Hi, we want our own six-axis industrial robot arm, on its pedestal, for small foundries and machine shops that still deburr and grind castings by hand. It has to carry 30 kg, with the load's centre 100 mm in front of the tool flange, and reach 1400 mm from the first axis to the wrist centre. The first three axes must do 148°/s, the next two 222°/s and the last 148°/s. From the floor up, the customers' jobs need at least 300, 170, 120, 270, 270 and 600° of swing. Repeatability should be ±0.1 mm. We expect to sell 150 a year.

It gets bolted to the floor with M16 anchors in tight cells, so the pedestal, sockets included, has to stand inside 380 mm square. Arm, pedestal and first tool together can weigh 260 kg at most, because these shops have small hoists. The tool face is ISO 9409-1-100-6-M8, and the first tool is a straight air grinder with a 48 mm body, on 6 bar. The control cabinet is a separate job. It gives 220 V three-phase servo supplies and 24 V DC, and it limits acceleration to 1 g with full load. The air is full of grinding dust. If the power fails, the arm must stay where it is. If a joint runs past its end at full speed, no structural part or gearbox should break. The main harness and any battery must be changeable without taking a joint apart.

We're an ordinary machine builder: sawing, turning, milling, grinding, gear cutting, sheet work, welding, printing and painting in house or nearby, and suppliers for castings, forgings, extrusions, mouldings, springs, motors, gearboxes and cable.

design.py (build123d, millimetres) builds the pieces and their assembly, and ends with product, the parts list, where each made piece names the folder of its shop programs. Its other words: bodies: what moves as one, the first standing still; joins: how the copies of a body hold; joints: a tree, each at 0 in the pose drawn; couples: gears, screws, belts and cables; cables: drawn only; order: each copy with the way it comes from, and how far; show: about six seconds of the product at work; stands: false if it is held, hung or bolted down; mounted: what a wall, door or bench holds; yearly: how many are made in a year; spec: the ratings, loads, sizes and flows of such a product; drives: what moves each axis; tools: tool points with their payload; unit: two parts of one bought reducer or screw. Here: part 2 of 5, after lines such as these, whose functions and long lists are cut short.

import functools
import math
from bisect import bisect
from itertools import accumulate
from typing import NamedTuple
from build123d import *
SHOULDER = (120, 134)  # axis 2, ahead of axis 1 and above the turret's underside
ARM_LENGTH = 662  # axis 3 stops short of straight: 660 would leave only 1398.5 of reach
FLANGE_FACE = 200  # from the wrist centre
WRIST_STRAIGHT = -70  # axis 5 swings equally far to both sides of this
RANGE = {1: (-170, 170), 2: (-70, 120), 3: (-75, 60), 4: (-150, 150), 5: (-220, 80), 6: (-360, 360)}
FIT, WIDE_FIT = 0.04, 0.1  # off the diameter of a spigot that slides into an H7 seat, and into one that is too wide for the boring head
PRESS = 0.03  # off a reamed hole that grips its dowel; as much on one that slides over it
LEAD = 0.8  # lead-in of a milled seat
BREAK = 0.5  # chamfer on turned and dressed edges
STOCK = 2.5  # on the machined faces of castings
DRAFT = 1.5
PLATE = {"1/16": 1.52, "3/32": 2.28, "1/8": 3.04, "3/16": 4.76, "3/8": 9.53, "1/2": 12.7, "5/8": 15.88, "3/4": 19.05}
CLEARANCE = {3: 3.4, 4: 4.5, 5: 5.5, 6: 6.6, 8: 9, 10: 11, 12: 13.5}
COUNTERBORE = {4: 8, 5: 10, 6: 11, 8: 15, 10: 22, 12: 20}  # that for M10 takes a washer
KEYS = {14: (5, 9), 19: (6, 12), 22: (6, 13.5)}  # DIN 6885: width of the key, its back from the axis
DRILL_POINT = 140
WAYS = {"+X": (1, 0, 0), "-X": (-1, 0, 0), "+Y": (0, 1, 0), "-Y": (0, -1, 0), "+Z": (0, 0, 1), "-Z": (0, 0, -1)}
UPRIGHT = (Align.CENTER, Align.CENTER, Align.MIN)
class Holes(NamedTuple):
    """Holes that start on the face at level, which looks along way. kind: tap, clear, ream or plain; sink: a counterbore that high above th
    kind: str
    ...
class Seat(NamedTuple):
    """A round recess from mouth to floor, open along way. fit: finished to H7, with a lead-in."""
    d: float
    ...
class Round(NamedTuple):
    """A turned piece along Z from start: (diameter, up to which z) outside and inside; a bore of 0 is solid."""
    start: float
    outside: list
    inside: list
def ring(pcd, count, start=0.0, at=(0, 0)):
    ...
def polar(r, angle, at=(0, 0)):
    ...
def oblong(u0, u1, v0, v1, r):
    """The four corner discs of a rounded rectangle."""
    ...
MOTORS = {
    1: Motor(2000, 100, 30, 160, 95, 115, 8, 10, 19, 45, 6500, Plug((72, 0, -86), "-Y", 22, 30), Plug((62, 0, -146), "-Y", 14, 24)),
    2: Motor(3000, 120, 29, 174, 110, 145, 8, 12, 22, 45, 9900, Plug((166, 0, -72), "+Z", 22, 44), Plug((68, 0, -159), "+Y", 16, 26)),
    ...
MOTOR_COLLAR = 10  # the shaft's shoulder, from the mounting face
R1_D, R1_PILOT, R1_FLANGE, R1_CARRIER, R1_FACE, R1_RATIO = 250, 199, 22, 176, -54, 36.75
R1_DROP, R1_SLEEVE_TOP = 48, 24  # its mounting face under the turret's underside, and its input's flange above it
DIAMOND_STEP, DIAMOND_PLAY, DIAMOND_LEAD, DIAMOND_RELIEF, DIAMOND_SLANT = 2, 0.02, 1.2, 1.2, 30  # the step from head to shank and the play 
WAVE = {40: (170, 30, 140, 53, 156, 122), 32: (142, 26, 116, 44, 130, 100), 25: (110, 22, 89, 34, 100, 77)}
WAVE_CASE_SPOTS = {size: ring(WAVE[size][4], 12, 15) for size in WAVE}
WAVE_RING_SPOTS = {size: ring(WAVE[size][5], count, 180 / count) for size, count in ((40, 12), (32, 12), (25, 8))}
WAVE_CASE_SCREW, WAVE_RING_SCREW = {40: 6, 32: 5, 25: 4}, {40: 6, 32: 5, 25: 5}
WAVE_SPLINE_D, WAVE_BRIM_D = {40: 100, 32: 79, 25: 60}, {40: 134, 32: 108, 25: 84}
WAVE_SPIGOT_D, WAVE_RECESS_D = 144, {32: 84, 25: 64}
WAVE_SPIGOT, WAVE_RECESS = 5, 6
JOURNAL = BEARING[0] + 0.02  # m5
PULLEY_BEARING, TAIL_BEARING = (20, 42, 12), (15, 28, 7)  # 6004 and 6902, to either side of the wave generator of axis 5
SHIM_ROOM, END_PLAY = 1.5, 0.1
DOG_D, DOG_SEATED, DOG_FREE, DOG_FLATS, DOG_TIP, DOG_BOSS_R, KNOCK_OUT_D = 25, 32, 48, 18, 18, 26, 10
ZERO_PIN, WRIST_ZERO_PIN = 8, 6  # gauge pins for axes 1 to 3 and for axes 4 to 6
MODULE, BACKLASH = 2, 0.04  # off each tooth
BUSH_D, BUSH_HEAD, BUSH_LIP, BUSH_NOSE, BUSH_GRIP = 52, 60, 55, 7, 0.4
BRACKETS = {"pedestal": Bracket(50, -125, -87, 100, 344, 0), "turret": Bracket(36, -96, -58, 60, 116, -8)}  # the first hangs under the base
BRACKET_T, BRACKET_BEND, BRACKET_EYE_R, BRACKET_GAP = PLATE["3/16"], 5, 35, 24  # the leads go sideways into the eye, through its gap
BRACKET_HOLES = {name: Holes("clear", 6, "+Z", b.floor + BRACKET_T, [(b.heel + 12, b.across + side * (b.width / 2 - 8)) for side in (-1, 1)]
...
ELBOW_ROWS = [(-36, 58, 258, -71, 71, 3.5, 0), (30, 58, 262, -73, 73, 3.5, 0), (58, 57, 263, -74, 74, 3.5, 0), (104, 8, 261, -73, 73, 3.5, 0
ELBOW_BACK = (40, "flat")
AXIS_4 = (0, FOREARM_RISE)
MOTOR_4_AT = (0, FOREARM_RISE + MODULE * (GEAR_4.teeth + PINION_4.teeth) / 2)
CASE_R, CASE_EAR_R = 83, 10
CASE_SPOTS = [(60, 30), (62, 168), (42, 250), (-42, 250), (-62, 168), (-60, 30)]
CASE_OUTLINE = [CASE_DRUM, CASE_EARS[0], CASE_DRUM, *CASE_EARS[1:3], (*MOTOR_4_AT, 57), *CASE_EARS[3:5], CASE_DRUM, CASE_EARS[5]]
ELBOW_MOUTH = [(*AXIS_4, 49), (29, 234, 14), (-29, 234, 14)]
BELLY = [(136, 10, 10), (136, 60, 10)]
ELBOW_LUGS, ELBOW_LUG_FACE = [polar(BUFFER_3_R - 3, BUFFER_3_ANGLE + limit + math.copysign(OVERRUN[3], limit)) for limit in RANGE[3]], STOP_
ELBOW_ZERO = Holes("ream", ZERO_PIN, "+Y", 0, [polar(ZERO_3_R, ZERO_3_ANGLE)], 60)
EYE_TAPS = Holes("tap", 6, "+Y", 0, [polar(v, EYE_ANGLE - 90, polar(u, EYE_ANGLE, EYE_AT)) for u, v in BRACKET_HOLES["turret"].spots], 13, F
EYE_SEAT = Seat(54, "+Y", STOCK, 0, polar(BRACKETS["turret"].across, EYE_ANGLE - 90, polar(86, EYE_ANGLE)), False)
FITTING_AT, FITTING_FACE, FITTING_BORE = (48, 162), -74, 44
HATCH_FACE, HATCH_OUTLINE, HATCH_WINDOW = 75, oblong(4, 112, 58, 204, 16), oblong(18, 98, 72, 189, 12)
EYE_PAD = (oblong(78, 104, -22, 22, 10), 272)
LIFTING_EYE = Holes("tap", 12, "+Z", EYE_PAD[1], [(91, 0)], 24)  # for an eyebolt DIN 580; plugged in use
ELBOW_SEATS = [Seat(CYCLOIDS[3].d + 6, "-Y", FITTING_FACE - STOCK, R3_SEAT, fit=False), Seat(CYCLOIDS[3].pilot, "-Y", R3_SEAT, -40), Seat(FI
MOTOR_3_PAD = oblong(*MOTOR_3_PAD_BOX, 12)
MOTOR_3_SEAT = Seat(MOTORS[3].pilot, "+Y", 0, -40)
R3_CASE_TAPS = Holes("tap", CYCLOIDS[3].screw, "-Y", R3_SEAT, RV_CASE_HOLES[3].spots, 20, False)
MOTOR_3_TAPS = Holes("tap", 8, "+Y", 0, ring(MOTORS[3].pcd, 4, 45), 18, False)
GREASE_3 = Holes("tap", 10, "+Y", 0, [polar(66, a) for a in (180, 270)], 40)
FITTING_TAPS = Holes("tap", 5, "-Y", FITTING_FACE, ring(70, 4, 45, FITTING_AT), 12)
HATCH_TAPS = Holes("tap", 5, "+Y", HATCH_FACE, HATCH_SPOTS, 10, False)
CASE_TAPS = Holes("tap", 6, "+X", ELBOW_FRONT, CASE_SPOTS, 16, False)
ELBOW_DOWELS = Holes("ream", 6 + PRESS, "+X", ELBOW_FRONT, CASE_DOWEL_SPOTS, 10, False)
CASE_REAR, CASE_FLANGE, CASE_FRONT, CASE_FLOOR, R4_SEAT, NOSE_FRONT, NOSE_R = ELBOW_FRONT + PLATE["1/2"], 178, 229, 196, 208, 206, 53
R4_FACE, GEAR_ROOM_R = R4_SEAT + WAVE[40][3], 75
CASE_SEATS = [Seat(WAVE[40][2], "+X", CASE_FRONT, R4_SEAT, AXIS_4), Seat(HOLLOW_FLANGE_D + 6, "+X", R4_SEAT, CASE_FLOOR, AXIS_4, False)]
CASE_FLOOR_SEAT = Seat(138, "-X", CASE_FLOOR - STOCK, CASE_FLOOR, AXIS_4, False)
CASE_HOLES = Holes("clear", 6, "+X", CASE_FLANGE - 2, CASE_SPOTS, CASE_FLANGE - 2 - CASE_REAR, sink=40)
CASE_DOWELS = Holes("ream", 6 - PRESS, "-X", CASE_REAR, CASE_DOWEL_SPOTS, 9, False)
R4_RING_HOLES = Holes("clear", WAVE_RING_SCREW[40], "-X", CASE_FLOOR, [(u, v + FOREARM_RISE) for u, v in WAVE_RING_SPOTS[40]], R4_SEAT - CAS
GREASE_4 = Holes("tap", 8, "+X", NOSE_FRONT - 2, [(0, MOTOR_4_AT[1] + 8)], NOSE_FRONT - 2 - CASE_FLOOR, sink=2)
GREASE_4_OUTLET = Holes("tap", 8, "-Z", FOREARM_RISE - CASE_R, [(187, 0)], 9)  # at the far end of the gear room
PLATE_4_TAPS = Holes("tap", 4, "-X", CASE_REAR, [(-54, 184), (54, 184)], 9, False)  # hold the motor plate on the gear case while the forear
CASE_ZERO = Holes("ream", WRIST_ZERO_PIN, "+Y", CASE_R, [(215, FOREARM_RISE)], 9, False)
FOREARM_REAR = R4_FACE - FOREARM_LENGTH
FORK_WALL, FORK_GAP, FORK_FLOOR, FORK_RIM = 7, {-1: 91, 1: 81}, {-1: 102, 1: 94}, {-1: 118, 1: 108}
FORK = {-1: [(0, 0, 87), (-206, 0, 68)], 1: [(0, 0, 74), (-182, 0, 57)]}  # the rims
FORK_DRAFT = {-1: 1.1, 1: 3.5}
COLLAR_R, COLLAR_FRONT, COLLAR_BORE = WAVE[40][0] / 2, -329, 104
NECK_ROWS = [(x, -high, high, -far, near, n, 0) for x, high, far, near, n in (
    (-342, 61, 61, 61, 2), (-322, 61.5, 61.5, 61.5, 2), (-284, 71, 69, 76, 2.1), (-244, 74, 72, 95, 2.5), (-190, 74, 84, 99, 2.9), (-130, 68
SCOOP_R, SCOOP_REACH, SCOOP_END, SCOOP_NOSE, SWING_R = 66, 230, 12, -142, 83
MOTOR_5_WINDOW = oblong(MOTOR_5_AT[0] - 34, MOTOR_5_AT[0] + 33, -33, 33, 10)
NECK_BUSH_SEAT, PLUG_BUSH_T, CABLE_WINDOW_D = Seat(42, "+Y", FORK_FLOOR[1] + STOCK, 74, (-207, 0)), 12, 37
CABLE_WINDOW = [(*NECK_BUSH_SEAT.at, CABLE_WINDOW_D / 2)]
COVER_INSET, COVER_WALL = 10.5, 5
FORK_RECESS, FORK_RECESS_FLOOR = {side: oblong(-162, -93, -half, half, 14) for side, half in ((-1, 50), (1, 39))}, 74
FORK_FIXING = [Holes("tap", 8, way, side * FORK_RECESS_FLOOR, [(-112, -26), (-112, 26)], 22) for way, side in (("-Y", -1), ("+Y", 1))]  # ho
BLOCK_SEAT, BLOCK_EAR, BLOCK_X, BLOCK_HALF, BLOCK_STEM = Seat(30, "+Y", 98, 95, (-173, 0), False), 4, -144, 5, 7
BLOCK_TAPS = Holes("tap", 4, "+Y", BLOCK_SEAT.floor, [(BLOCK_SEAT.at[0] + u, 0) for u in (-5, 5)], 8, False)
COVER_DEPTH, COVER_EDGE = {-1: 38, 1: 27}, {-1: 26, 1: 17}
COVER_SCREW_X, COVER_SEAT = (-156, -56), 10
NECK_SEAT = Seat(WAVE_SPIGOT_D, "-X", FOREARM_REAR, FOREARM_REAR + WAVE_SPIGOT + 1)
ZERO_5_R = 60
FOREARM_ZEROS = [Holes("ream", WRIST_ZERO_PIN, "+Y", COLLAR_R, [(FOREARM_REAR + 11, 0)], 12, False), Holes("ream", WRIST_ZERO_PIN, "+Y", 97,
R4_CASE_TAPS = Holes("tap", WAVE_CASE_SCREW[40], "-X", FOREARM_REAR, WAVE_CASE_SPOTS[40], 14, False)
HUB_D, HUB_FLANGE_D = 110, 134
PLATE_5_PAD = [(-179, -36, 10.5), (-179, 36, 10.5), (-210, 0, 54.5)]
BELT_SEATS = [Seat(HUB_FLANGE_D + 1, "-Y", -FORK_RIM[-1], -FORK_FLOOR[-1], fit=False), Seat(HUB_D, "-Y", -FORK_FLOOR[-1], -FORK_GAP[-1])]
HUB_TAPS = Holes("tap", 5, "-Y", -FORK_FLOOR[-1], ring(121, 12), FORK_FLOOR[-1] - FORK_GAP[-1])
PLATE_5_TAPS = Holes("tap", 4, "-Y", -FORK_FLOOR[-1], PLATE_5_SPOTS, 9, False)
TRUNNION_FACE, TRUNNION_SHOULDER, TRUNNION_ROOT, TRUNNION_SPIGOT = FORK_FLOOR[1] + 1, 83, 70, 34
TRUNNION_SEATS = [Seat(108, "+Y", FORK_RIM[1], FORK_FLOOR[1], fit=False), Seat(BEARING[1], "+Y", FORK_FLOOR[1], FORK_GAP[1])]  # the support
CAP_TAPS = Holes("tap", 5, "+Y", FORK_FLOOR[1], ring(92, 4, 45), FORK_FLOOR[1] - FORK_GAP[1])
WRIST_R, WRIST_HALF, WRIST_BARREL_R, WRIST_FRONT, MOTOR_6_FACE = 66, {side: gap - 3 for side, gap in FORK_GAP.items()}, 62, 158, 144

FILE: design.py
WRIST_DRUM_R, WRIST_DRUM = 78, (-30, -17)  # round reducer 5; where it begins to narrow, and where it has run out
R5_SEAT, R6_SEAT = WAVE[32][3] - WRIST_HALF[-1], MOTOR_6_FACE + 10
WRIST_SEATS = [Seat(WAVE[32][0], "-Y", -WRIST_HALF[-1], R5_SEAT), Seat(68, "+Y", WRIST_HALF[1], TRUNNION_ROOT, fit=False), Seat(TRUNNION_SPIGOT, "+Y", TRUNNION_ROOT, 50),
               Seat(WAVE[25][0], "+X", WRIST_FRONT, MOTOR_6_FACE), Seat(120, "-Y", R5_SEAT, R5_SEAT + 5)]
WRIST_ZEROS = [Holes("ream", WRIST_ZERO_PIN, "+Y", WRIST_HALF[1], [(ZERO_5_R, 0)], 9, False), Holes("ream", WRIST_ZERO_PIN, "-Y", -WRIST_BARREL_R, [(135, 0)], 11, False)]
R5_CASE_TAPS = [Holes("tap", WAVE_CASE_SCREW[32], "-Y", R5_SEAT, [(u, v) for u, v in WAVE_CASE_SPOTS[32] if (u > 60) == through], 11, through) for through in (False, True)]  # two open into the room of motor 6
R6_CASE_TAPS = Holes("tap", 4, "+X", MOTOR_6_FACE, WAVE_CASE_SPOTS[25], 11, False)
TRUNNION_TAPS = Holes("tap", 5, "+Y", TRUNNION_ROOT, ring(46, 6), 16)
LID_FACE, LID_T, LID_OUTLINE, LID_WINDOW = -67, 7, oblong(-6, 64, -22, 22, 8), oblong(10, 48, -15, 15, 8)
LID_SPOTS = [(1, 0), (57, 0)]
LID_TAPS = Holes("tap", 4, "-X", LID_FACE, LID_SPOTS, 9, False)
LID_HOLES = Holes("clear", 4, "-X", LID_FACE - 3.5, LID_SPOTS, 3.5, sink=LID_T)
# Turned pieces of the wrist, each with its Z outward from the wrist centre
HUB_FACE, PULLEY_BEARING_END, SEAL_5 = FORK_FLOOR[-1] + 9, FORK_FLOOR[-1] - 3, (PULLEY_BEARING[0], 35, 7)
HUB = Round(WRIST_HALF[-1] - WAVE_RECESS + 0.5, [(WAVE_RECESS_D[32] - FIT, WRIST_HALF[-1]), (HUB_D - WIDE_FIT, FORK_FLOOR[-1]), (HUB_FLANGE_D, HUB_FACE)],
            [(PULLEY_BEARING[1], PULLEY_BEARING_END), (SEAL_5[1], HUB_FACE - 4), (24, HUB_FACE)])
HUB_GREASE = Holes("tap", 5, "+Z", HUB_FACE, [polar(28, a) for a in (-45, 45)], 8, False)  # inlet and vent of reducer 5
HUB_GREASE_WAYS = HUB_GREASE._replace(kind="plain", size=4.2, depth=HUB_GREASE.level - HUB.start, through=True)
# The tail cover closes reducer 5 toward the wrist, and holds the second bearing of its input; z = 0 is the reducer's mounting face
# Like the plate of motor 6, it is piloted by its rim in the wrist body, bears only on the reducer's rigid brim, and is relieved under the diaphragm
TAIL_END, TAIL_SHIM = 11, (23, 27.6, SHIM_ROOM - END_PLAY)  # the shim backs that bearing's outer ring
TAIL_START = TAIL_END - TAIL_BEARING[2]
TAIL_HUB_D, RELIEF = 40, 1.5
TAIL_COVER = Round(R5_SEAT - WRIST_SEATS[4].floor, [(WRIST_SEATS[4].d - WIDE_FIT, 0), (TAIL_HUB_D, TAIL_END)], [(0, 0), (22, TAIL_START - SHIM_ROOM), (TAIL_BEARING[1], TAIL_END)])
HUB_HOLES = [Holes("clear", 5, "+Z", HUB_FACE - 5.5, spots, HUB_FACE - 5.5 - level, sink=6) for spots, level in ((WAVE_RING_SPOTS[32], WRIST_HALF[-1]), (HUB_TAPS.spots, FORK_FLOOR[-1]))]
TRUNNION = Round(TRUNNION_ROOT - 10, [(TRUNNION_SPIGOT - FIT, TRUNNION_ROOT), (65, TRUNNION_SHOULDER), (JOURNAL, TRUNNION_FACE)], [(27, TRUNNION_FACE)])
TRUNNION_HOLES = Holes("clear", 5, "+Z", TRUNNION_FACE - 5.5, TRUNNION_TAPS.spots, TRUNNION_FACE - 5.5 - TRUNNION_ROOT, sink=6)
PULLEY_TEETH, BELT_PITCH, BELT_WIDTH, BELT_BACK = 28, 5, 15, 1.5  # HTD 5M, 585 long
PULLEY_D = round(PULLEY_TEETH * BELT_PITCH / math.pi - 1.14, 1)
# The HTD 5M groove: the radius of its bottom, its depth, the slant of its flanks, and the radius in which they run out into the rim
GROOVE_R, GROOVE_DEPTH, GROOVE_SLANT, GROOVE_TIP_R, PULLEY_RIM_D = 1.6, 2.2, 6, 0.5, 50
PULLEY_SEAT = FORK_FLOOR[-1] + MOTOR_COLLAR
PULLEY = Round(0, [(PULLEY_RIM_D, 3), (PULLEY_D, 20)], [(MOTORS[5].shaft, 20)])
PULLEY_FLANGE_HOLE = Holes("clear", 5, "+Z", PLATE["1/16"], [(0, 0)], PLATE["1/16"])
GENERATOR_6_HOLE = Holes("clear", 5, "+Z", 26, [(0, 0)], 7)
PLATE_6 = Round(MOTOR_6_FACE, [(WAVE[25][0] - WIDE_FIT, R6_SEAT)], [(MOTORS[6].pilot, R6_SEAT - RELIEF), (WAVE_BRIM_D[25], R6_SEAT)])  # the wave generator's Oldham hub takes up the rim's play
PLATE_6_HOLES = [Holes("clear", 5, "+Z", MOTOR_6_FACE + 3.5, ring(MOTORS[6].pcd, 4, 45), 3.5, sink=5), Holes("clear", 4, "+Z", R6_SEAT, WAVE_CASE_SPOTS[25], R6_SEAT - MOTOR_6_FACE)]
# Tool face to ISO 9409-1-100-6-M8: rim 125 h8, recess 63 H7, dowel hole 8 H7
R6_FACE = R6_SEAT + WAVE[25][3]
END_CAP = (37, 5)  # keeps the grease in reducer 6 and the dust out
FLANGE = Round(R6_FACE - 10, [(125 - FIT, FLANGE_FACE)], [(WAVE[25][2], R6_FACE), (END_CAP[0], FLANGE_FACE - 6), (63, FLANGE_FACE)])
FLANGE_HOLES = Holes("clear", 5, "+Z", FLANGE_FACE - 5.5, WAVE_RING_SPOTS[25], FLANGE_FACE - 5.5 - R6_FACE, sink=6)
FLANGE_TAPS = Holes("tap", 8, "+Z", FLANGE_FACE, ring(100, 6, 30), 13, False)
FLANGE_DOWEL = Holes("ream", 8, "+Z", FLANGE_FACE, [(50, 0)], 9, False)
FLANGE_GREASE = Holes("tap", 5, "+Z", FLANGE.inside[1][1], ring(50, 2, 90), FLANGE.inside[1][1] - R6_FACE)  # inlet and vent of reducer 6
FLANGE_ZERO = Holes("ream", WRIST_ZERO_PIN, "-X", -FLANGE.outside[0][0] / 2, [(0, FLANGE_FACE - 7)], 9, False)
GRINDER_D, GRINDER_SEAT, GRINDER_NOSE, BURR_TIP = 48, 212, 352, 410
AIR_INLET = (272, 14, 8, 20)  # the grinder's push-in inlet for the hose from the elbow: its place, diameter, bore and length
HOLDER = Round(FLANGE_FACE - 5, [(63 - FIT, FLANGE_FACE), (128, 218), (80, 252)], [(24, GRINDER_SEAT), (GRINDER_D, 252)])
HOLDER_HOLES = [Holes("clear", 8, "+Z", 209, FLANGE_TAPS.spots, 9, sink=10), Holes("ream", FLANGE_DOWEL.size - DIAMOND_STEP - PRESS, "+Z", 218, FLANGE_DOWEL.spots, 18)]
HOLDER_TAPS = Holes("tap", 8, "-X", -40, [(0, 229), (0, 243)], 17)


# ---------------------------------------------------------------- features
def point(axis, level, at=(0, 0)):
    """The point at level along axis; at gives its other two coordinates, in the order X, Y, Z."""
    return Vector({"X": (level, *at), "Y": (at[0], level, at[1]), "Z": (*at, level)}[axis])


def face_at(way, level, at=(0, 0)):
    return Plane(point(way[1], level, at), x_dir=(0, 1, 0) if way[1] == "X" else (1, 0, 0), z_dir=WAYS[way])


def sketch_plane(axis, level):
    return face_at({"X": "+X", "Y": "-Y", "Z": "+Z"}[axis], level)


def tangents(discs, grow=0.0):
    """A band drawn tight round discs (u, v, radius), anticlockwise: for each disc where it runs on and off, the radius and the arc's middle."""
    normals = [math.degrees(math.atan2(b[1] - a[1], b[0] - a[0]) - math.acos((a[2] - b[2]) / math.dist(a[:2], b[:2]))) for a, b in zip(discs, discs[1:] + discs[:1])]
    return [(polar(r + grow, on, (u, v)), polar(r + grow, off, (u, v)), r + grow, polar(r + grow, on + (off - on) % 360 / 2, (u, v)))
            for (u, v, r), on, off in zip(discs, normals[-1:] + normals[:-1], normals)]


def outline(discs, grow=0.0):
    with BuildSketch() as sketch:
        if len(discs) == 1:
            with Locations(discs[0][:2]):
                Circle(discs[0][2] + grow)
        else:
            arcs = tangents(discs, grow)
            with BuildLine():
                for (on, off, _, middle), following in zip(arcs, arcs[1:] + arcs[:1]):
                    ThreePointArc(on, middle, off)
                    Line(off, following[0])
            make_face()
    return sketch.sketch


def prism(discs, axis, start, end, draft=0.0, grow=0.0, mode=Mode.ADD):
    """Extrudes the outline round discs from start to end; it narrows by draft on the way."""
    with BuildPart() as feature:
        with BuildSketch(sketch_plane(axis, start)):
            add(outline(discs, grow))
        if draft:
            with BuildSketch(sketch_plane(axis, end)):
                add(outline(discs, grow - abs(end - start) * math.tan(math.radians(draft))))
            loft(ruled=True)
        else:
            extrude(amount=abs(end - start), dir=point(axis, end - start).normalized())
    return add(feature.part, mode=mode)


def turned(profile, axis="Z", at=(0, 0), mode=Mode.ADD):
    """Revolves the polygon of (radius, level) about axis; a third number rounds that corner."""
    plane = face_at("+" + axis, 0, at)
    with BuildSketch(Plane(plane.origin, x_dir=plane.x_dir, z_dir=-plane.y_dir)) as section_:
        Polygon(*(corner_[:2] for corner_ in profile), align=None)
        for r, level, round_ in (corner_ for corner_ in profile if len(corner_) == 3):
            fillet(section_.vertices().sort_by_distance((r, level))[0], round_)
    return revolve(section_.sketch, Axis(plane.origin, plane.z_dir), mode=mode)


def spindle(profile, axis="Z", at=(0, 0), mode=Mode.ADD):
    """Revolves a line of (radius, level), solid to the axis."""
    return turned([(0, profile[0][1]), *profile, (0, profile[-1][1])], axis, at, mode)


def sleeve(bore, d, start, end, axis="Z", at=(0, 0), mode=Mode.ADD):
    return turned([(bore / 2, start), (d / 2, start), (d / 2, end), (bore / 2, end)], axis, at, mode)


def steps(piece, side):
    """One side of a turned piece as (radius, z), rising in z, with its edges broken. side: 1 outside, -1 inside."""
    rows = piece.outside if side > 0 else piece.inside
    line, z = [], piece.start
    for k, (d, end) in enumerate(rows):
        for level, inward, neighbour in ((z, 1, k - 1), (end, -1, k + 1)):
            exposed = d > 0 and (not 0 <= neighbour < len(rows) or side * (d - rows[neighbour][0]) > 2 * BREAK)
            line += [(d / 2 - side * BREAK, level), (d / 2, level + inward * BREAK)][::inward] if exposed else [(d / 2, level)]
        z = end
    return line


def turn(piece):
    return turned(steps(piece, 1) + steps(piece, -1)[::-1])


def bore(*seats):
    for seat in seats:
        r, out = seat.d / 2, math.copysign(LEAD, seat.mouth - seat.floor)
        mouth = [(r + LEAD, seat.mouth), (r, seat.mouth - out)] if seat.fit else [(r, seat.mouth)]
        spindle([*mouth, (r, seat.floor)], seat.way[1], seat.at, Mode.SUBTRACT)


def drill_sizes(holes):
    """The drill's diameter and how deep its full diameter goes."""
    if holes.kind == "tap":
        return round(holes.size - holes.pitch + 0.01, 1), holes.depth + (0 if holes.through else 2 * holes.pitch)
    if holes.kind == "ream":
        return round(holes.size - 0.2, 1) if holes.size < 13 else round(holes.size) - 0.5, holes.depth + (0 if holes.through else 1)
    return CLEARANCE[holes.size] if holes.kind == "clear" else holes.size, holes.depth


def drill(*patterns):
    for holes in patterns:
        d, deep = drill_sizes(holes)
        r = max(d, holes.size) / 2
        line = [(COUNTERBORE[holes.size] / 2, holes.sink), (COUNTERBORE[holes.size] / 2, 0), (r, 0)] if holes.sink else [(r, 0)]
        line = [(0, line[0][1]), *line, (r, -holes.depth)]
        if holes.through:
            line.append((0, -holes.depth))
        else:
            line += [(d / 2, -holes.depth), (d / 2, -deep), (0, -deep - d / 2 / math.tan(math.radians(DRILL_POINT / 2)))]
        with BuildPart() as tool:
            turned(line)
        with Locations(*(face_at(holes.way, holes.level, spot) for spot in holes.spots)):
            add(tool.part, mode=Mode.SUBTRACT)


def blend(builder, r):
    """Rounds the seam that the last feature has left."""
    fillet(builder.edges(Select.NEW), r)


def face_off(way, level, discs=None):
    """Mills the stock off down to level: all of it, or what lies within discs."""
    if discs:
        prism(discs, way[1], level, level + int(way[0] + "1") * 2 * STOCK, mode=Mode.SUBTRACT)
    else:
        split(bisect_by=face_at(way, level), keep=Keep.BOTTOM)


def keyway(shaft, start, end, room=0.0, mode=Mode.SUBTRACT):
    """A key's room (or the key) on the +X side of a shaft along Z."""
    width, back = KEYS[shaft]
    with Locations((0, 0, start)):
        Box(back + room, width - (0 if room else FIT), end - start, align=(Align.MIN, Align.CENTER, Align.MIN), mode=mode)


def cut_teeth(gear):
    """Involute teeth of 20 degrees, with a tooth on +X."""
    pitch_r = MODULE * gear.teeth / 2
    base_r, root_r, tip_r = pitch_r * math.cos(math.radians(20)), pitch_r - 1.25 * MODULE, pitch_r + MODULE + 0.3
    involute = lambda r: math.sqrt((r / base_r) ** 2 - 1) - math.acos(base_r / r)
    half_gap = lambda r: math.degrees((math.pi * MODULE / 2 + BACKLASH) / (2 * pitch_r) + involute(r) - involute(pitch_r))
    low = max(base_r, pitch_r - MODULE)
    flank = [(r, half_gap(r)) for r in (low + (tip_r - low) * k / 4 for k in range(5))]
    heel = flank[0][1] - math.degrees(0.15 * MODULE / root_r)
    with BuildSketch() as gap:
        with BuildLine():
            for side in (1, -1):
                Spline(*(polar(r, side * a) for r, a in flank))
                Line(polar(root_r, side * heel), polar(low, side * flank[0][1]))
            Line(polar(root_r, heel), polar(root_r, -heel))
            Line(polar(tip_r, flank[-1][1]), polar(tip_r, -flank[-1][1]))
        make_face()
    with BuildSketch(Plane.XY.offset(gear.z0)) as gaps:
        with PolarLocations(0, gear.teeth, 180 / gear.teeth):
            add(gap.sketch)
    extrude(gaps.sketch, gear.z1 - gear.z0, mode=Mode.SUBTRACT)


# ---------------------------------------------------------------- sculpted bodies
def cross_section(x, y0, y1, z0, z1, n, mid, slope):
    """The outline across X at x, widest at height mid. n: 2 an ellipse, 6 nearly square, (above, below). Both halves lean in by slope."""
    y, half, edges = (y0 + y1) / 2, (y1 - y0) / 2, []
    for high, power in zip((z1 - mid, z0 - mid), n):
        lean = min(slope * abs(high), 0.6 * half)
        turns = [k * math.pi / 400 for k in range(401)]
        rise = [abs(math.sin(t)) ** (2 / power) if 0 < k < 400 else 0 for k, t in enumerate(turns)]
        fine = [Vector(x, y + (half - lean * r) * math.copysign(abs(math.cos(t)) ** (2 / power), math.cos(t)), mid + high * r) for t, r in zip(turns, rise)]
        run = [0, *accumulate((b - a).length for a, b in zip(fine, fine[1:]))]
        spots = [(bisect(run, s := run[-1] * k / 12) - 1, s) for k in range(1, 12)]
        points = [fine[0], *(fine[i] + (fine[i + 1] - fine[i]) * ((s - run[i]) / (run[i + 1] - run[i])) for i, s in spots), fine[-1]]
        ways = [Vector(0, -lean, way * high).normalized() * (run[-1] / 12) for way in (1, -1)]
        edges.append(Edge.make_spline(points, ways, parameters=list(range(13)), scale=False))
    return Wire(edges)


def rounded(row, depth, how):
    """Rows that close an end over depth: a barrel about "z", or "flat" with an edge of that radius."""
    x, y0, y1, z0, z1, n, mid = row
    y, out = (y0 + y1) / 2, []
    for f in (0.12, 0.2, 0.3, 0.4, 0.5, 0.6, 0.7, 0.8, 0.87, 0.93, 0.97, 0.99, 1):
        fy, fz = (f, 1 - (1 - f) ** 4 * 1.3) if how == "z" else (1, 1)
        edge = abs(depth) * (1 - f) * (how == "flat")
        out.append((x + depth * (1 - math.sqrt(1 - f * f)), y + (y0 - y) * fy + edge, y + (y1 - y) * fy - edge, mid + (z0 - mid) * fz + edge, mid + (z1 - mid) * fz - edge, n, mid))
    return out


def even(rows):
    """Rows at even steps, on curves that pass through the given ones and never overshoot them."""
    flat = [(*r[:5], *(r[5] if isinstance(r[5], tuple) else (r[5], r[5])), r[6]) for r in rows]
    gaps = [math.hypot(b[0] - a[0], max(abs(v - u) for u, v in zip(a[1:5], b[1:5]))) for a, b in zip(flat, flat[1:])]
    rates = [[(v - u) / h for u, v in zip(a, b)] for a, b, h in zip(flat, flat[1:], gaps)]
    slopes = [rates[0], *([2 * p * q / (p + q) if p * q > 0 else 0 for p, q in zip(a, b)] for a, b in zip(rates, rates[1:])), rates[-1]]
    out, count = [], min(max(round(sum(gaps) / 15), 20), 60)
    for i in range(count):
        s, k = i * sum(gaps) / (count - 1), 0
        while k < len(gaps) - 1 and s > gaps[k]:
            s, k = s - gaps[k], k + 1
        t, h = s / gaps[k], gaps[k]
        r = [(1 + 2 * t) * (1 - t) ** 2 * a + t * (1 - t) ** 2 * h * p + t * t * (3 - 2 * t) * b + t * t * (t - 1) * h * q for a, b, p, q in zip(flat[k], flat[k + 1], slopes[k], slopes[k + 1])]
        out.append((*r[:5], (r[5], r[6]), r[7]))
    return out


def body(rows, at, wall=0.0, start=None, end=None):
    """A smooth solid through rows (x, y0, y1, z0, z1, n, mid), or the room inside its wall. start, end: (depth, "z" or "flat") closes that end."""
    if wall:
        slope = lambda k, i: (rows[min(k + 1, len(rows) - 1)][i] - rows[max(k - 1, 0)][i]) / (rows[min(k + 1, len(rows) - 1)][0] - rows[max(k - 1, 0)][0])
        rows = [(r[0], *(r[i] + wall * math.hypot(1, slope(k, i)) * (1 if i % 2 else -1) for i in range(1, 5)), *r[5:]) for k, r in enumerate(rows)]
    for way, how in ((1, start), (-1, end)):
        if how:
            first, rest = (rows[0], rows[1:]) if way > 0 else (rows[-1], rows[-2::-1])
            rows = (rounded((first[0] + way * wall, *first[1:]), way * max(how[0] - wall, 1), how[1]) + rest)[::way]
    rows = even(rows)
    near = [(rows[max(k - 1, 0)], rows[min(k + 1, len(rows) - 1)]) for k in range(len(rows))]
    steep = [min(math.hypot(1, max(abs(b[1] - a[1]), abs(b[2] - a[2])) / (b[0] - a[0])), 4) for a, b in near]
    return Solid.make_loft([at * cross_section(*r, math.tan(math.radians(DRAFT)) * s) for r, s in zip(rows, steep)])


# ---------------------------------------------------------------- castings: the shape in the sand, its cores, then the machining
def base_well():
    with BuildPart() as well:
        spindle([(WELL_R + 1.5, 0), (WELL_R, WELL_FLOOR, 3), (SUMP_R + 0.5, WELL_FLOOR, 2), (SUMP_R, SUMP_FLOOR, 3)])
    return well.part


@functools.cache
def base_casting():
    parting = -BASE_FLANGE - STOCK
    with BuildPart() as casting:
        prism(BASE_OUTLINE, "Z", parting, 0, DRAFT)
        fillet(casting.edges().group_by(Axis.Z)[-1], 3)
        spindle([(POT_R - 2, parting + 1), (POT_R - 3, POT_SHOULDER, 8), (HUB_R, POT_BOTTOM - STOCK)])
        blend(casting, 2)
        prism(HANGER_PAD, "Z", POT_SHOULDER + 6, POT_BOTTOM - STOCK, DRAFT)
        add(base_well(), mode=Mode.SUBTRACT)
    return casting.part


def make_base():
    with BuildPart() as base:
        add(base_casting())
        face_off("-Z", POT_BOTTOM)
        sleeve(2 * POT_R - 3, 2 * BOX, -BASE_FLANGE, POT_BOTTOM, mode=Mode.SUBTRACT)
        bore(*BASE_SEATS, TUBE_SEAL_SEAT)
        drill(BASE_BOLTS, BASE_DOWELS, LIFTING_TAPS, BASE_ZERO, R1_CARRIER_HOLES, R1_DOWEL, GREASE_OUTLET, TUBE_1_TAPS, HANGER_TAPS, STOP_1_HOLE, DRAINS, WELL_COVER_TAPS)
    return base.part


@functools.cache
def turret_outside():
    slope, foot = math.tan(math.radians(1.1)), FOOT_T - R1_DROP
    with BuildPart() as drum:
        prism(TURRET_PLAN, "Z", 0, DECK + 1)
        prism([(*polar(125, DOG_ANGLE), DOG_BOSS_R + 2), (*DOG_SEATS[0].at, DOG_BOSS_R)], "Z", DOG_1_FACE, DECK + 1)
        with BuildSketch(Plane.YZ):
            Polygon(*((BOSS_BACK + y, z) for y, z in ((220, DECK - 220 * slope), (TURRET_PARTING - BOSS_BACK, DECK + 0.4), (-70, DECK - 0.6), (-70, -1), (220, -1))), align=None)
        extrude(amount=DOG_R, both=True, mode=Mode.INTERSECT)
        spindle([(NECK_R + 4, 1), (NECK_R + 4, 0), (NECK_R, 0, 3), (NECK_R, foot, 3), (R1_D / 2, foot, 2), (R1_D / 2, -R1_DROP - STOCK)])
        spindle([(SEAL_COLLAR_R + 1, DECK - 4), (SEAL_COLLAR_R, SEAL_COLLAR_TOP, 2)])
        prism([(*polar(115, ZERO_1_ANGLE), 16), (*TURRET_ZEROS[0].spots[0], 11)], "Z", 0, ZERO_LUG)
    with BuildPart() as turret:
        add(drum.part)
        for end, draft in ((WEB_FACE, DRAFT), (BOSS_BACK, 8)):
            prism([(*SHOULDER, BOSS_BACK_R), (-36, 52, 10), (88, 16, 10)], "Y", TURRET_PARTING, end, draft)
        spindle([(BOSS_BACK_R, BOSS_BACK), (BOSS_R + 0.5, TURRET_PARTING), (BOSS_R - 0.1, R2_SEAT - STOCK)], "Y", SHOULDER)
        for spot, r, face in (*((seat.at, DOG_BOSS_R + 1, seat.mouth) for seat in DOG_SEATS[1:]), (TURRET_ZEROS[1].spots[0], 13, WEB_FACE)):
            root = [(a + 2 * b) / 3 for a, b in zip(SHOULDER, spot)]
            for end in (face, BOSS_BACK):
                prism([(*spot, r), (*root, r + 4)], "Y", TURRET_PARTING, end, DRAFT)
        for seat in DOG_SEATS[1:]:
            prism([(*seat.at, DOG_BOSS_R - 1)], "Y", BOSS_BACK, seat.floor + DOG_BOSS_FLOOR, 5)
        prism(MOTOR_2_PAD, "Y", BOSS_BACK, MOTOR_2_FACE + STOCK, 40, 1.5)  # its sloping sides leave no square edge when it is faced
        _, pilot, motor = SHOULDER_SEATS
        spindle([(pilot.d / 2 - STOCK, R2_SEAT - STOCK), (pilot.d / 2 - STOCK - 1, pilot.floor - STOCK, 3), (motor.d / 2 - STOCK - 0.5, pilot.floor - STOCK),
                 (motor.d / 2 - STOCK - 1, TURRET_PARTING), (motor.d / 2 - STOCK, MOTOR_2_FACE + STOCK)], "Y", SHOULDER, Mode.SUBTRACT)
    return turret.part


@functools.cache
def turret_core():
    """The gear room, with the pinion's pocket."""
    with BuildPart() as core:
        pilot = WAIST_SEATS[0]
        spindle([(pilot.d / 2 - STOCK, pilot.mouth - 10), (pilot.d / 2 - STOCK - 0.5, pilot.floor - STOCK, 2), (90, pilot.floor - STOCK), (88, CEILING, 3), (29, CEILING), (28, SEAL_COLLAR_TOP + 1)])
        spindle([(25, 12, 3), (24, CEILING, 3)], at=MOTOR_1_AT)
    return core.part


def make_turret():
    with BuildPart() as turret:
        add(turret_outside())
        add(turret_core(), mode=Mode.SUBTRACT)
        face_off("-Z", -R1_DROP)
        face_off("+Y", MOTOR_2_FACE, MOTOR_2_PAD)
        face_off("+Z", MOTOR_1_FACE, MOTOR_1_PAD)
        bore(*WAIST_SEATS, *MOTOR_1_SEATS, BRACKET_SEAT, *SHOULDER_SEATS, *DOG_ROUGHED, *DOG_REAMED)
        drill(R1_CASE_TAPS, *MOTOR_1_TAPS, BRACKET_TAPS, *TURRET_ZEROS, GREASE_1, R2_CASE_TAPS, MOTOR_2_TAPS, GREASE_2, *KNOCK_OUTS)
    return turret.part


def cut_facets(inset=0):
    line = [(along, out - inset) for along, out in ARM_FACET]
    for side in (1, -1):
        with BuildSketch(Plane((0, -ARM_PARTING, 0), x_dir=(0, 0, 1), z_dir=(1, side, 0))) as profile:
            with BuildLine():
                Spline(*line)
                Polyline(line[-1], (line[-1][0], 150), (line[0][0], 150), line[0])
            make_face()
        extrude(profile.sketch, 90, both=True, mode=Mode.SUBTRACT)

@functools.cache
def arm_outside():
    with BuildPart() as arm:
        add(body(ARM_ROWS, ARM_PLANE, start=(ARM_ROWS[0][2], "z"), end=(ARM_ROWS[-1][2], "z")))
        cut_facets()
        spindle([(ARM_BOSS_R - 1, ARM_FACE + STOCK), (ARM_BOSS_R + 0.5, -ARM_PARTING), (ARM_BOSS_R - 1, -200), (ARM_BOSS_R - 14, -212)], "Y")
        spindle([(ELBOW_BOSS_R - 1, ELBOW_FACE + STOCK), (ELBOW_BOSS_R + 0.5, -ARM_PARTING), (ELBOW_BOSS_R - 3, -170), (ELBOW_BOSS_R - 18, -196)], "Y", ARM_END)
        for pad in ARM_PADS:
            prism(pad, "Y", -225, ARM_PAD_FACE, 5, 3)
            blend(arm, 3)
            fillet(arm.faces().sort_by_distance(point("Y", ARM_PAD_FACE, pad[0][:2]))[0].edges(), 2)
        for window in ARM_WINDOWS:
            prism([(*window.at, BUSH_HEAD / 2 + 6)], "Y", -150, window.mouth + STOCK, 10)
            blend(arm, 3)
        prism(ARM_COVER, "Y", -150, HAND_HOLE_FACE + STOCK, 10, 3.5)
        blend(arm, 3)
        for level, discs in STOP_BOSSES:
            prism(discs, "Y", -ARM_PARTING + 2, level + STOCK, 2)
            blend(arm, 3)
        spindle([(ARM_POCKET_R, ARM_FLOOR, 3), (ARM_POCKET_R + 2, -270)], "Y", mode=Mode.SUBTRACT)
        blend(arm, 4)
        spindle([(ELBOW_POCKET_R + 0.5, ELBOW_FLOOR, 3), (ELBOW_POCKET_R + 3, -250)], "Y", ARM_END, Mode.SUBTRACT)
        blend(arm, 3)
        for seat, grease in zip(ARM_SEATS[1:], ARM_GREASE):
            r, well = seat.d / 2 - STOCK, grease.level + GREASE_WEB
            spindle([(r + 0.5, seat.mouth + 10), (r, seat.floor + STOCK, 2), (GREASE_WELL_R + 1, seat.floor + STOCK), (GREASE_WELL_R, well, 3)], "Y", seat.at, Mode.SUBTRACT)
        prism([(0, ARM_LENGTH - 20, 40), (0, ARM_LENGTH - 62, 32)], "Y", -255, -200, 8, 2, Mode.SUBTRACT)
    return arm.part


@functools.cache
def arm_core():
    """The hollow of the beam, open at the two cable windows and at the hand hole."""
    with BuildPart() as core:
        add(body(ARM_ROWS[1:-1], ARM_PLANE, ARM_WALL))
        prism(oblong(-110, 110, *ARM_HOLLOW, 70), "Y", -100, -300, mode=Mode.INTERSECT)
        blend(core, 5)
        cut_facets(ARM_WALL)
        for hole, root in ((STOP_2_HOLE, 70), (STOP_3_HOLE, 600)):
            prism([(*hole.spots[0], STOP_BOSS_R), (0, root, STOP_BOSS_R + 4)], "Y", hole.level, hole.level - hole.depth - 14, mode=Mode.SUBTRACT)
        prism([(*ARM_ZEROS[0].spots[0], 14)], "Y", ARM_FACE, ARM_FACE - ARM_ZEROS[0].depth - 8, mode=Mode.SUBTRACT)
        for window in ARM_WINDOWS:
            prism([(*window.at, BUSH_D / 2 - STOCK)], "Y", -170, window.mouth + 30, 1)
        prism(HAND_HOLE, "Y", -170, HAND_HOLE_FACE + 30, 1)
    return core.part


def make_lower_arm():
    with BuildPart() as arm:
        add(arm_outside())
        add(arm_core(), mode=Mode.SUBTRACT)
        face_off("+Y", ARM_FACE, [(0, 0, ARM_BOSS_R + 2)])
        face_off("+Y", ELBOW_FACE, [(*ARM_END, ELBOW_BOSS_R + 2)])
        for level, discs in STOP_BOSSES:
            face_off("+Y", level, [(u, v, r + 1) for u, v, r in discs])
        for window in ARM_WINDOWS:
            face_off("+Y", window.mouth, [(*window.at, BUSH_HEAD / 2 + 8)])
        face_off("+Y", HAND_HOLE_FACE, [(u, v, r + 4) for u, v, r in ARM_COVER])
        bore(*ARM_SEATS, *ARM_WINDOWS, ARM_EARTH_SEAT, STOP_3_ROOM)
        drill(R2_CARRIER_HOLES, R3_CARRIER_HOLES, STOP_2_HOLE, STOP_3_HOLE, ARM_EARTH, ARM_COVER_TAPS, *ARM_GREASE, *ARM_DOWELS, *ARM_ZEROS)
    return arm.part


@functools.cache
def elbow_outside():
    with BuildPart() as housing:
        add(body(ELBOW_ROWS, SIDE_PLANE, start=ELBOW_BACK))
        for side in (1, -1):
            split(bisect_by=Plane((ELBOW_ROWS[0][0] + 0.6, 0, 0), z_dir=(1, -side * math.tan(math.radians(DRAFT)), 0)))
        prism(EYE_PAD[0], "Z", 250, EYE_PAD[1], 12, 3)
        fillet(housing.faces().sort_by(Axis.Z)[-1].edges(), 3)
        prism(CASE_OUTLINE, "X", ELBOW_FRONT - 24, ELBOW_FRONT + STOCK)
        for end in (R3_SEAT - STOCK, STOCK):
            prism([(0, 0, BARREL_R), *BELLY], "Y", 0, end, 1.1)
        for (u, v), r, face in ((ELBOW_LUGS[0], 20, R3_SEAT + 4), (ELBOW_ZERO.spots[0], 12, -ELBOW_ZERO.depth)):
            prism([(u, v, r), (0.7 * u, 0.7 * v, r + 4)], "Y", 0, face, DRAFT)
            blend(housing, 3)
        for lug in ELBOW_LUGS:
            prism([(*lug, 19)], "Y", 0, ELBOW_LUG_FACE, DRAFT)
            fillet(housing.faces().sort_by_distance(point("Y", ELBOW_LUG_FACE, lug))[0].edges(), 2)
        prism([(*FITTING_AT, 48)], "Y", -30, FITTING_FACE - STOCK, 2)
        blend(housing, 2)
        prism(HATCH_OUTLINE, "Y", 0, HATCH_FACE + STOCK, 1.1, 1.5)
        blend(housing, 2)
        pilot = ELBOW_SEATS[1]
        spindle([(pilot.d / 2 - STOCK, -80), (pilot.d / 2 - STOCK - 1, pilot.floor - STOCK, 3), (MOTOR_3_SEAT.d / 2 - STOCK, pilot.floor - STOCK),
                 (MOTOR_3_SEAT.d / 2 - STOCK - 1.5, 0), (MOTOR_3_SEAT.d / 2 - STOCK - 1, STOCK)], "Y", mode=Mode.SUBTRACT)
    return housing.part


@functools.cache
def elbow_core():
    """The room for motor 4 and the harness, open to the front and to both sides."""
    with BuildPart() as core:
        add(body(ELBOW_ROWS, SIDE_PLANE, ELBOW_WALL, start=ELBOW_BACK))
        split(bisect_by=face_at("+X", ELBOW_FRONT - 22), keep=Keep.BOTTOM)
        prism([(0, 0, BARREL_R + 4)], "Y", -90, 6, mode=Mode.SUBTRACT)
        prism([(*FITTING_AT, 44)], "Y", -90, FITTING_FACE + FITTING_TAPS.depth, mode=Mode.SUBTRACT)
        prism(HATCH_OUTLINE, "Y", 90, HATCH_FACE - 16, grow=-1, mode=Mode.SUBTRACT)
        prism([(*LIFTING_EYE.spots[0], 16)], "Z", LIFTING_EYE.level - LIFTING_EYE.depth, LIFTING_EYE.level, -10, mode=Mode.SUBTRACT)
        prism(ELBOW_MOUTH, "X", ELBOW_FRONT - 50, ELBOW_FRONT + STOCK + 1)
        prism(HATCH_WINDOW, "Y", 20, HATCH_FACE + STOCK + 1)
        prism([(*FITTING_AT, FITTING_BORE / 2 - STOCK)], "Y", -40, FITTING_FACE - STOCK - 1)
    return core.part


def make_elbow_housing():
    with BuildPart() as housing:
        add(elbow_outside())
        add(elbow_core(), mode=Mode.SUBTRACT)
        face_off("+X", ELBOW_FRONT)
        face_off("-Y", FITTING_FACE, [(*FITTING_AT, 50)])
        face_off("+Y", HATCH_FACE, [(u, v, r + 2) for u, v, r in HATCH_OUTLINE])
        face_off("+Y", 0, MOTOR_3_PAD)
        bore(*ELBOW_SEATS, MOTOR_3_SEAT, EYE_SEAT)
        drill(R3_CASE_TAPS, MOTOR_3_TAPS, GREASE_3, FITTING_TAPS, HATCH_TAPS, CASE_TAPS, ELBOW_DOWELS, EYE_TAPS, LIFTING_EYE, ELBOW_ZERO)
    return housing.part


def gear_room():
    rear = CASE_REAR - STOCK
    with BuildPart() as room:
        spindle([(GEAR_ROOM_R + 0.5, rear), (GEAR_ROOM_R - 0.5, CASE_FLOOR - STOCK, 3)], "X", AXIS_4)
        spindle([(45.5, rear), (44.5, CASE_FLOOR, 3)], "X", MOTOR_4_AT)
    return room.part


@functools.cache
def gear_case_casting():
    rear = CASE_REAR - STOCK
    with BuildPart() as casting:
        prism(CASE_OUTLINE, "X", rear, CASE_FLANGE, DRAFT, 0.5)
        spindle([(CASE_R, rear), (CASE_R - 1.2, CASE_FRONT - 2), (CASE_R - 4, CASE_FRONT + STOCK)], "X", AXIS_4)
        spindle([(NOSE_R + 1, rear), (NOSE_R, NOSE_FRONT, 5)], "X", MOTOR_4_AT)
        blend(casting, 3)
        for u, v in (CASE_SPOTS[1], CASE_SPOTS[4]):
            prism([(u, v, CASE_EAR_R), (u * 0.7, v - 16, 16)], "X", rear, 212, DRAFT)
        add(gear_room(), mode=Mode.SUBTRACT)
        spindle([(WAVE[40][2] / 2 - STOCK, CASE_FRONT + STOCK), (WAVE[40][2] / 2 - STOCK - 1, R4_SEAT + STOCK, 3)], "X", AXIS_4, Mode.SUBTRACT)
    return casting.part


def make_gear_case():
    with BuildPart() as case:
        add(gear_case_casting())
        face_off("-X", CASE_REAR)
        face_off("+X", CASE_FRONT)
        bore(*CASE_SEATS, CASE_FLOOR_SEAT)
        drill(CASE_HOLES, CASE_DOWELS, R4_RING_HOLES, GREASE_4, GREASE_4_OUTLET, PLATE_4_TAPS, CASE_ZERO)
    return case.part


def cover_spots(side):
    """Where a side cover's screws stand: two on the nose, and two rows along the flanks."""
    (_, _, nose), (tail_x, _, tail) = FORK[side]
    flank = [(x, nose - COVER_INSET + (nose - tail) * x / -tail_x) for x in COVER_SCREW_X]
    return [(x, up * z) for x, z in (*flank, polar(nose - COVER_INSET, 45)) for up in (1, -1)]


def cover_taps(side):
    return Holes("tap", 5, "+Y" if side > 0 else "-Y", side * FORK_RIM[side], cover_spots(side), 12, False)


def cover_holes(side):
    return cover_taps(side)._replace(kind="clear", level=side * (FORK_RIM[side] + COVER_SEAT), depth=COVER_SEAT, through=True, sink=COVER_DEPTH[side] - COVER_SEAT)


@functools.cache
def forearm_outside():
    with BuildPart() as forearm:
        for side, discs in FORK.items():
            prism(discs, "Y", 0, side * (FORK_RIM[side] + STOCK), FORK_DRAFT[side], FORK_RIM[side] * math.tan(math.radians(FORK_DRAFT[side])))
        add(body(NECK_ROWS, SIDE_PLANE))
        blend(forearm, 6)
        spindle([(COLLAR_R, FOREARM_REAR - STOCK), (COLLAR_R, COLLAR_FRONT, 3), (66, COLLAR_FRONT + 1, 3), (58, COLLAR_FRONT + 9)], "X")
        for side in FORK:
            add(fork_pocket(side), mode=Mode.SUBTRACT)
    return forearm.part


def cover_bosses(side, r, root, tip):
    for u, v in cover_spots(side):
        outward = (u * 1.1, v * 1.1) if u > 0 else (u, v * 1.1)
        prism([(u, v, r), (*outward, r)], "Y", root, tip, 2, mode=Mode.SUBTRACT)


def fork_pocket(side):
    rim, floor, deepest = side * (FORK_RIM[side] + STOCK), side * (FORK_FLOOR[side] + STOCK), 0 if side > 0 else -1
    with BuildPart() as pocket:
        prism(FORK[side], "Y", rim, floor, 2, -FORK_WALL)
        cover_bosses(side, 7.5, side * FORK_FLOOR[side], rim)
        fillet(pocket.edges().group_by(Axis.Y)[deepest], 2)
        prism(FORK_RECESS[side], "Y", floor, side * FORK_RECESS_FLOOR, 4)
        fillet(pocket.edges().group_by(Axis.Y)[deepest], 4)
    return pocket.part


@functools.cache
def fork_gap(grow=0.0):
    """What the wrist and the flange sweep from one limit of axis 5 to the other."""
    r = SCOOP_R + grow
    with BuildPart() as swept:
        spindle([(r, 0), (r, SCOOP_REACH + grow, SCOOP_END + grow)])
    with BuildPart() as gap:
        for limit in RANGE[5]:
            with Locations(Rot(0, 90 + limit - WRIST_STRAIGHT, 0)):
                add(swept.part)
        prism(oblong(SCOOP_NOSE - grow, 60, -r + 1, r - 1, 30), "Z", -110, 110)
        prism([(140 - SWING_R, 0, 140)], "Y", -FORK_GAP[-1], FORK_GAP[1])
    return gap.part


@functools.cache
def forearm_core():
    """The neck and the bay of motor 5, open to the rear and to both prongs."""
    with BuildPart() as core:
        add(body(NECK_ROWS, SIDE_PLANE, FORK_WALL))
        split(bisect_by=face_at("-X", COLLAR_FRONT + 6), keep=Keep.BOTTOM)
        split(bisect_by=face_at("+X", -160).rotated((0, 0, 4)), keep=Keep.BOTTOM)  # the fork's crotch thickens toward its riser
        for side, rear, inner in ((1, -187, 64), (-1, -172, 64), (-1, -187, 86)):  # metal behind the recesses and under the screws
            prism(oblong(rear, -100, -80, 80, 5), "Y", side * inner, side * FORK_RIM[side], mode=Mode.SUBTRACT)
        prism([(*NECK_BUSH_SEAT.at, NECK_BUSH_SEAT.d / 2 + FORK_WALL)], "Y", NECK_BUSH_SEAT.floor - 5, FORK_RIM[1], -10, mode=Mode.SUBTRACT)
        add(fork_gap(6), mode=Mode.SUBTRACT)
        spindle([(COLLAR_BORE / 2, FOREARM_REAR - STOCK), (COLLAR_BORE / 2, COLLAR_FRONT + 10)], "X")
        prism(MOTOR_5_WINDOW, "Y", -56, -FORK_FLOOR[-1] - STOCK - 1)
        prism(CABLE_WINDOW, "Y", 50, FORK_RIM[1])
    return core.part


def make_forearm():
    with BuildPart() as forearm:
        add(forearm_outside())
        add(forearm_core(), mode=Mode.SUBTRACT)
        add(fork_gap(), mode=Mode.SUBTRACT)
        face_off("-X", FOREARM_REAR)
        face_off("-Y", -FORK_RIM[-1])
        face_off("+Y", FORK_RIM[1])
        face_off("-Y", -FORK_FLOOR[-1], PLATE_5_PAD)
        bore(NECK_SEAT, NECK_BUSH_SEAT, *BELT_SEATS, *TRUNNION_SEATS, BLOCK_SEAT)
        drill(R4_CASE_TAPS, HUB_TAPS, PLATE_5_TAPS, CAP_TAPS, cover_taps(-1), cover_taps(1), BLOCK_TAPS, *FORK_FIXING, *FOREARM_ZEROS)
    return forearm.part


@functools.cache
def cover_room(side):
    rim, top = side * (FORK_RIM[side] - STOCK), side * (FORK_RIM[side] + COVER_DEPTH[side])
    with BuildPart() as room:
        prism(FORK[side], "Y", rim, top - side * COVER_WALL, 2, -COVER_WALL)
        fillet(room.edges().group_by(Axis.Y)[-1 if side > 0 else 0], COVER_EDGE[side] - COVER_WALL)
        cover_bosses(side, 9, top, rim)
        blend(room, 2)
    return room.part


@functools.cache
def cover_casting(side):
    rim, top = side * (FORK_RIM[side] - STOCK), side * (FORK_RIM[side] + COVER_DEPTH[side])
    with BuildPart() as casting:
        prism(FORK[side], "Y", rim, top, 2)
        fillet(casting.edges().group_by(Axis.Y)[-1 if side > 0 else 0], COVER_EDGE[side])
        add(cover_room(side), mode=Mode.SUBTRACT)
    return casting.part


def side_cover(side):
    with BuildPart() as cover:
        add(cover_casting(side))
        face_off("-Y" if side > 0 else "+Y", side * FORK_RIM[side])
        drill(cover_holes(side))
    return cover.part


def make_belt_cover():
    return side_cover(-1)


def make_cable_cover():
    return side_cover(1)


@functools.cache
def wrist_outside():
    with BuildPart() as wrist:
        spindle([(WRIST_DRUM_R, -WRIST_HALF[-1] - STOCK), (WRIST_DRUM_R, WRIST_DRUM[0], 10), (WRIST_R, WRIST_DRUM[1], 10), (WRIST_R, WRIST_HALF[1] + STOCK)], "Y")
        spindle([(WRIST_BARREL_R - 2, 0), (WRIST_BARREL_R, WRIST_FRONT + STOCK)], "X")
        blend(wrist, 12)
        prism(LID_OUTLINE, "X", -50, LID_FACE - STOCK, 3, 2)
    return wrist.part


@functools.cache
def wrist_core():
    """The rooms of motor 6 and of both reducers."""
    side, nose, ledge = WAVE[32][0] / 2 - STOCK, WAVE[25][0] / 2 - STOCK, TRUNNION_ROOT - TRUNNION_TAPS.depth
    with BuildPart() as core:
        spindle([(side, -WRIST_HALF[-1] - STOCK - 1), (side, R5_SEAT - STOCK, 3), (55, R5_SEAT - STOCK), (55, ledge, 4), (12, ledge), (12, WRIST_HALF[1] + STOCK + 1)], "Y")
        spindle([(34, 76), (54, 84, 6), (54, MOTOR_6_FACE - 28, 6), (43, MOTOR_6_FACE - 18), (43, MOTOR_6_FACE + STOCK), (nose, MOTOR_6_FACE + STOCK, 3), (nose, WRIST_FRONT + STOCK + 1)], "X")
        prism(oblong(-33, 34, -34, 34, 8), "X", 10, 90)
        prism(LID_WINDOW, "X", -40, LID_FACE - STOCK - 1)
    return core.part


def make_wrist_body():
    with BuildPart() as wrist:
        add(wrist_outside())
        add(wrist_core(), mode=Mode.SUBTRACT)
        face_off("-Y", -WRIST_HALF[-1])
        face_off("+Y", WRIST_HALF[1])
        face_off("+X", WRIST_FRONT)
        face_off("-X", LID_FACE, [(u, v, r + 3) for u, v, r in LID_OUTLINE])
        bore(*WRIST_SEATS)
        drill(*R5_CASE_TAPS, R6_CASE_TAPS, TRUNNION_TAPS, LID_TAPS, *WRIST_ZEROS)
    return wrist.part


# ---------------------------------------------------------------- pedestal and sheet pieces
def make_pedestal_foot():
    with BuildPart() as foot:
        prism(BOX_OUTLINE, "Z", 0, PLATE["5/8"])
        Cylinder(FOOT_HOLE_D / 2, PLATE["5/8"], align=UPRIGHT, mode=Mode.SUBTRACT)
        drill(ANCHORS, FOOT_EARTH)
    return foot.part


def make_pedestal_wall():
    with BuildPart() as wall:
        prism(WALL_OUTLINE, "Z", 0, BOX_WALL)
        split(bisect_by=Plane((BREAK - BOX / 2, 0, 0), z_dir=(1, 0, 1)))  # the box's corner, the one edge that no weld covers
    return wall.part


def make_pedestal_back():
    with BuildPart() as back:
        add(make_pedestal_wall())
        prism(PANEL_WINDOW, "Z", 0, BOX_WALL, mode=Mode.SUBTRACT)
        drill(PANEL_TAPS)
    return back.part


def make_pedestal_ring():
    with BuildPart() as top:
        prism(BOX_OUTLINE, "Z", 0, RING_T)
        chamfer(top.edges().group_by(Axis.Z)[-1], BREAK)
        Cylinder(BOX_RING_D / 2, RING_T, align=UPRIGHT, mode=Mode.SUBTRACT)
        drill(BOX_TAPS, *BOX_DOWELS)
    return top.part


def make_connector_panel():
    with BuildPart() as panel:
        prism(PANEL_OUTLINE, "Z", 0, PLATE["1/8"])
        for cut_out in SOCKET_CUTS:
            prism(cut_out, "Z", 0, PLATE["1/8"], mode=Mode.SUBTRACT)
        drill(PANEL_HOLES, SOCKET_HOLES, STANDOFF_HOLES, BATTERY_HOLES, NIPPLE_HOLE, BATTERY_LID_TAPS, PANEL_UNIONS, EARTH_HOLES)
    return panel.part


def make_battery_lid():
    (width, length, height), wall = BATTERY_LID, BATTERY_LID_WALL
    room = oblong(-width / 2, width / 2, -length / 2, length / 2, 3)
    with BuildPart() as lid:
        prism(room, "Z", 0, height + wall, grow=wall)
        fillet(lid.edges().group_by(Axis.Z)[-1], wall)
        prism([(*spot, 7) for spot in BATTERY_LID_HOLES.spots], "Z", 0, BATTERY_LID_HOLES.level)
        prism(room, "Z", 0, height, mode=Mode.SUBTRACT)
        drill(BATTERY_LID_HOLES)
    return lid.part


def make_well_cover():
    with BuildPart() as cover:
        sleeve(*(2 * r for r in WELL_COVER_R), 0, PLATE["3/32"])
        split(bisect_by=face_at("+Y", WELL_COVER_GAP))
        drill(WELL_COVER_HOLES)
    return cover.part


def make_battery_board():
    with BuildPart() as board:
        with BuildSketch():
            RectangleRounded(*BOARD_SIZE, BOARD_R)
        extrude(amount=BOARD_T)
        drill(BOARD_HOLES)
    return board.part


def bracket(name):
    b, t, inner = BRACKETS[name], BRACKET_T, BRACKET_BEND
    with BuildPart() as part:
        with BuildSketch(Plane.XZ.offset(-b.across)) as section_:
            Polygon((b.heel, b.floor), (b.upright + t, b.floor), (b.upright + t, b.top - t), (0, b.top - t), (0, b.top),
                    (b.upright, b.top), (b.upright, b.floor + t), (b.heel, b.floor + t), align=None)
            for corner, r in (((b.upright + t, b.floor), inner + t), ((b.upright, b.top), inner + t), ((b.upright, b.floor + t), inner), ((b.upright + t, b.top - t), inner)):
                fillet(section_.vertices().sort_by_distance(corner)[0], r)
        extrude(amount=b.width / 2, both=True)
        prism([(0, 0, BRACKET_EYE_R)], "Z", b.top - t, b.top)
        drill(BRACKET_HOLES[name], Holes("plain", BUSH_D, "+Z", b.top, [(0, 0)], t))
        with Locations((0, 0, b.top)):
            Box(BRACKET_EYE_R, BRACKET_GAP, t, align=(Align.MIN, Align.CENTER, Align.MAX), mode=Mode.SUBTRACT)
    return part.part


def make_pedestal_bracket():
    return bracket("pedestal")
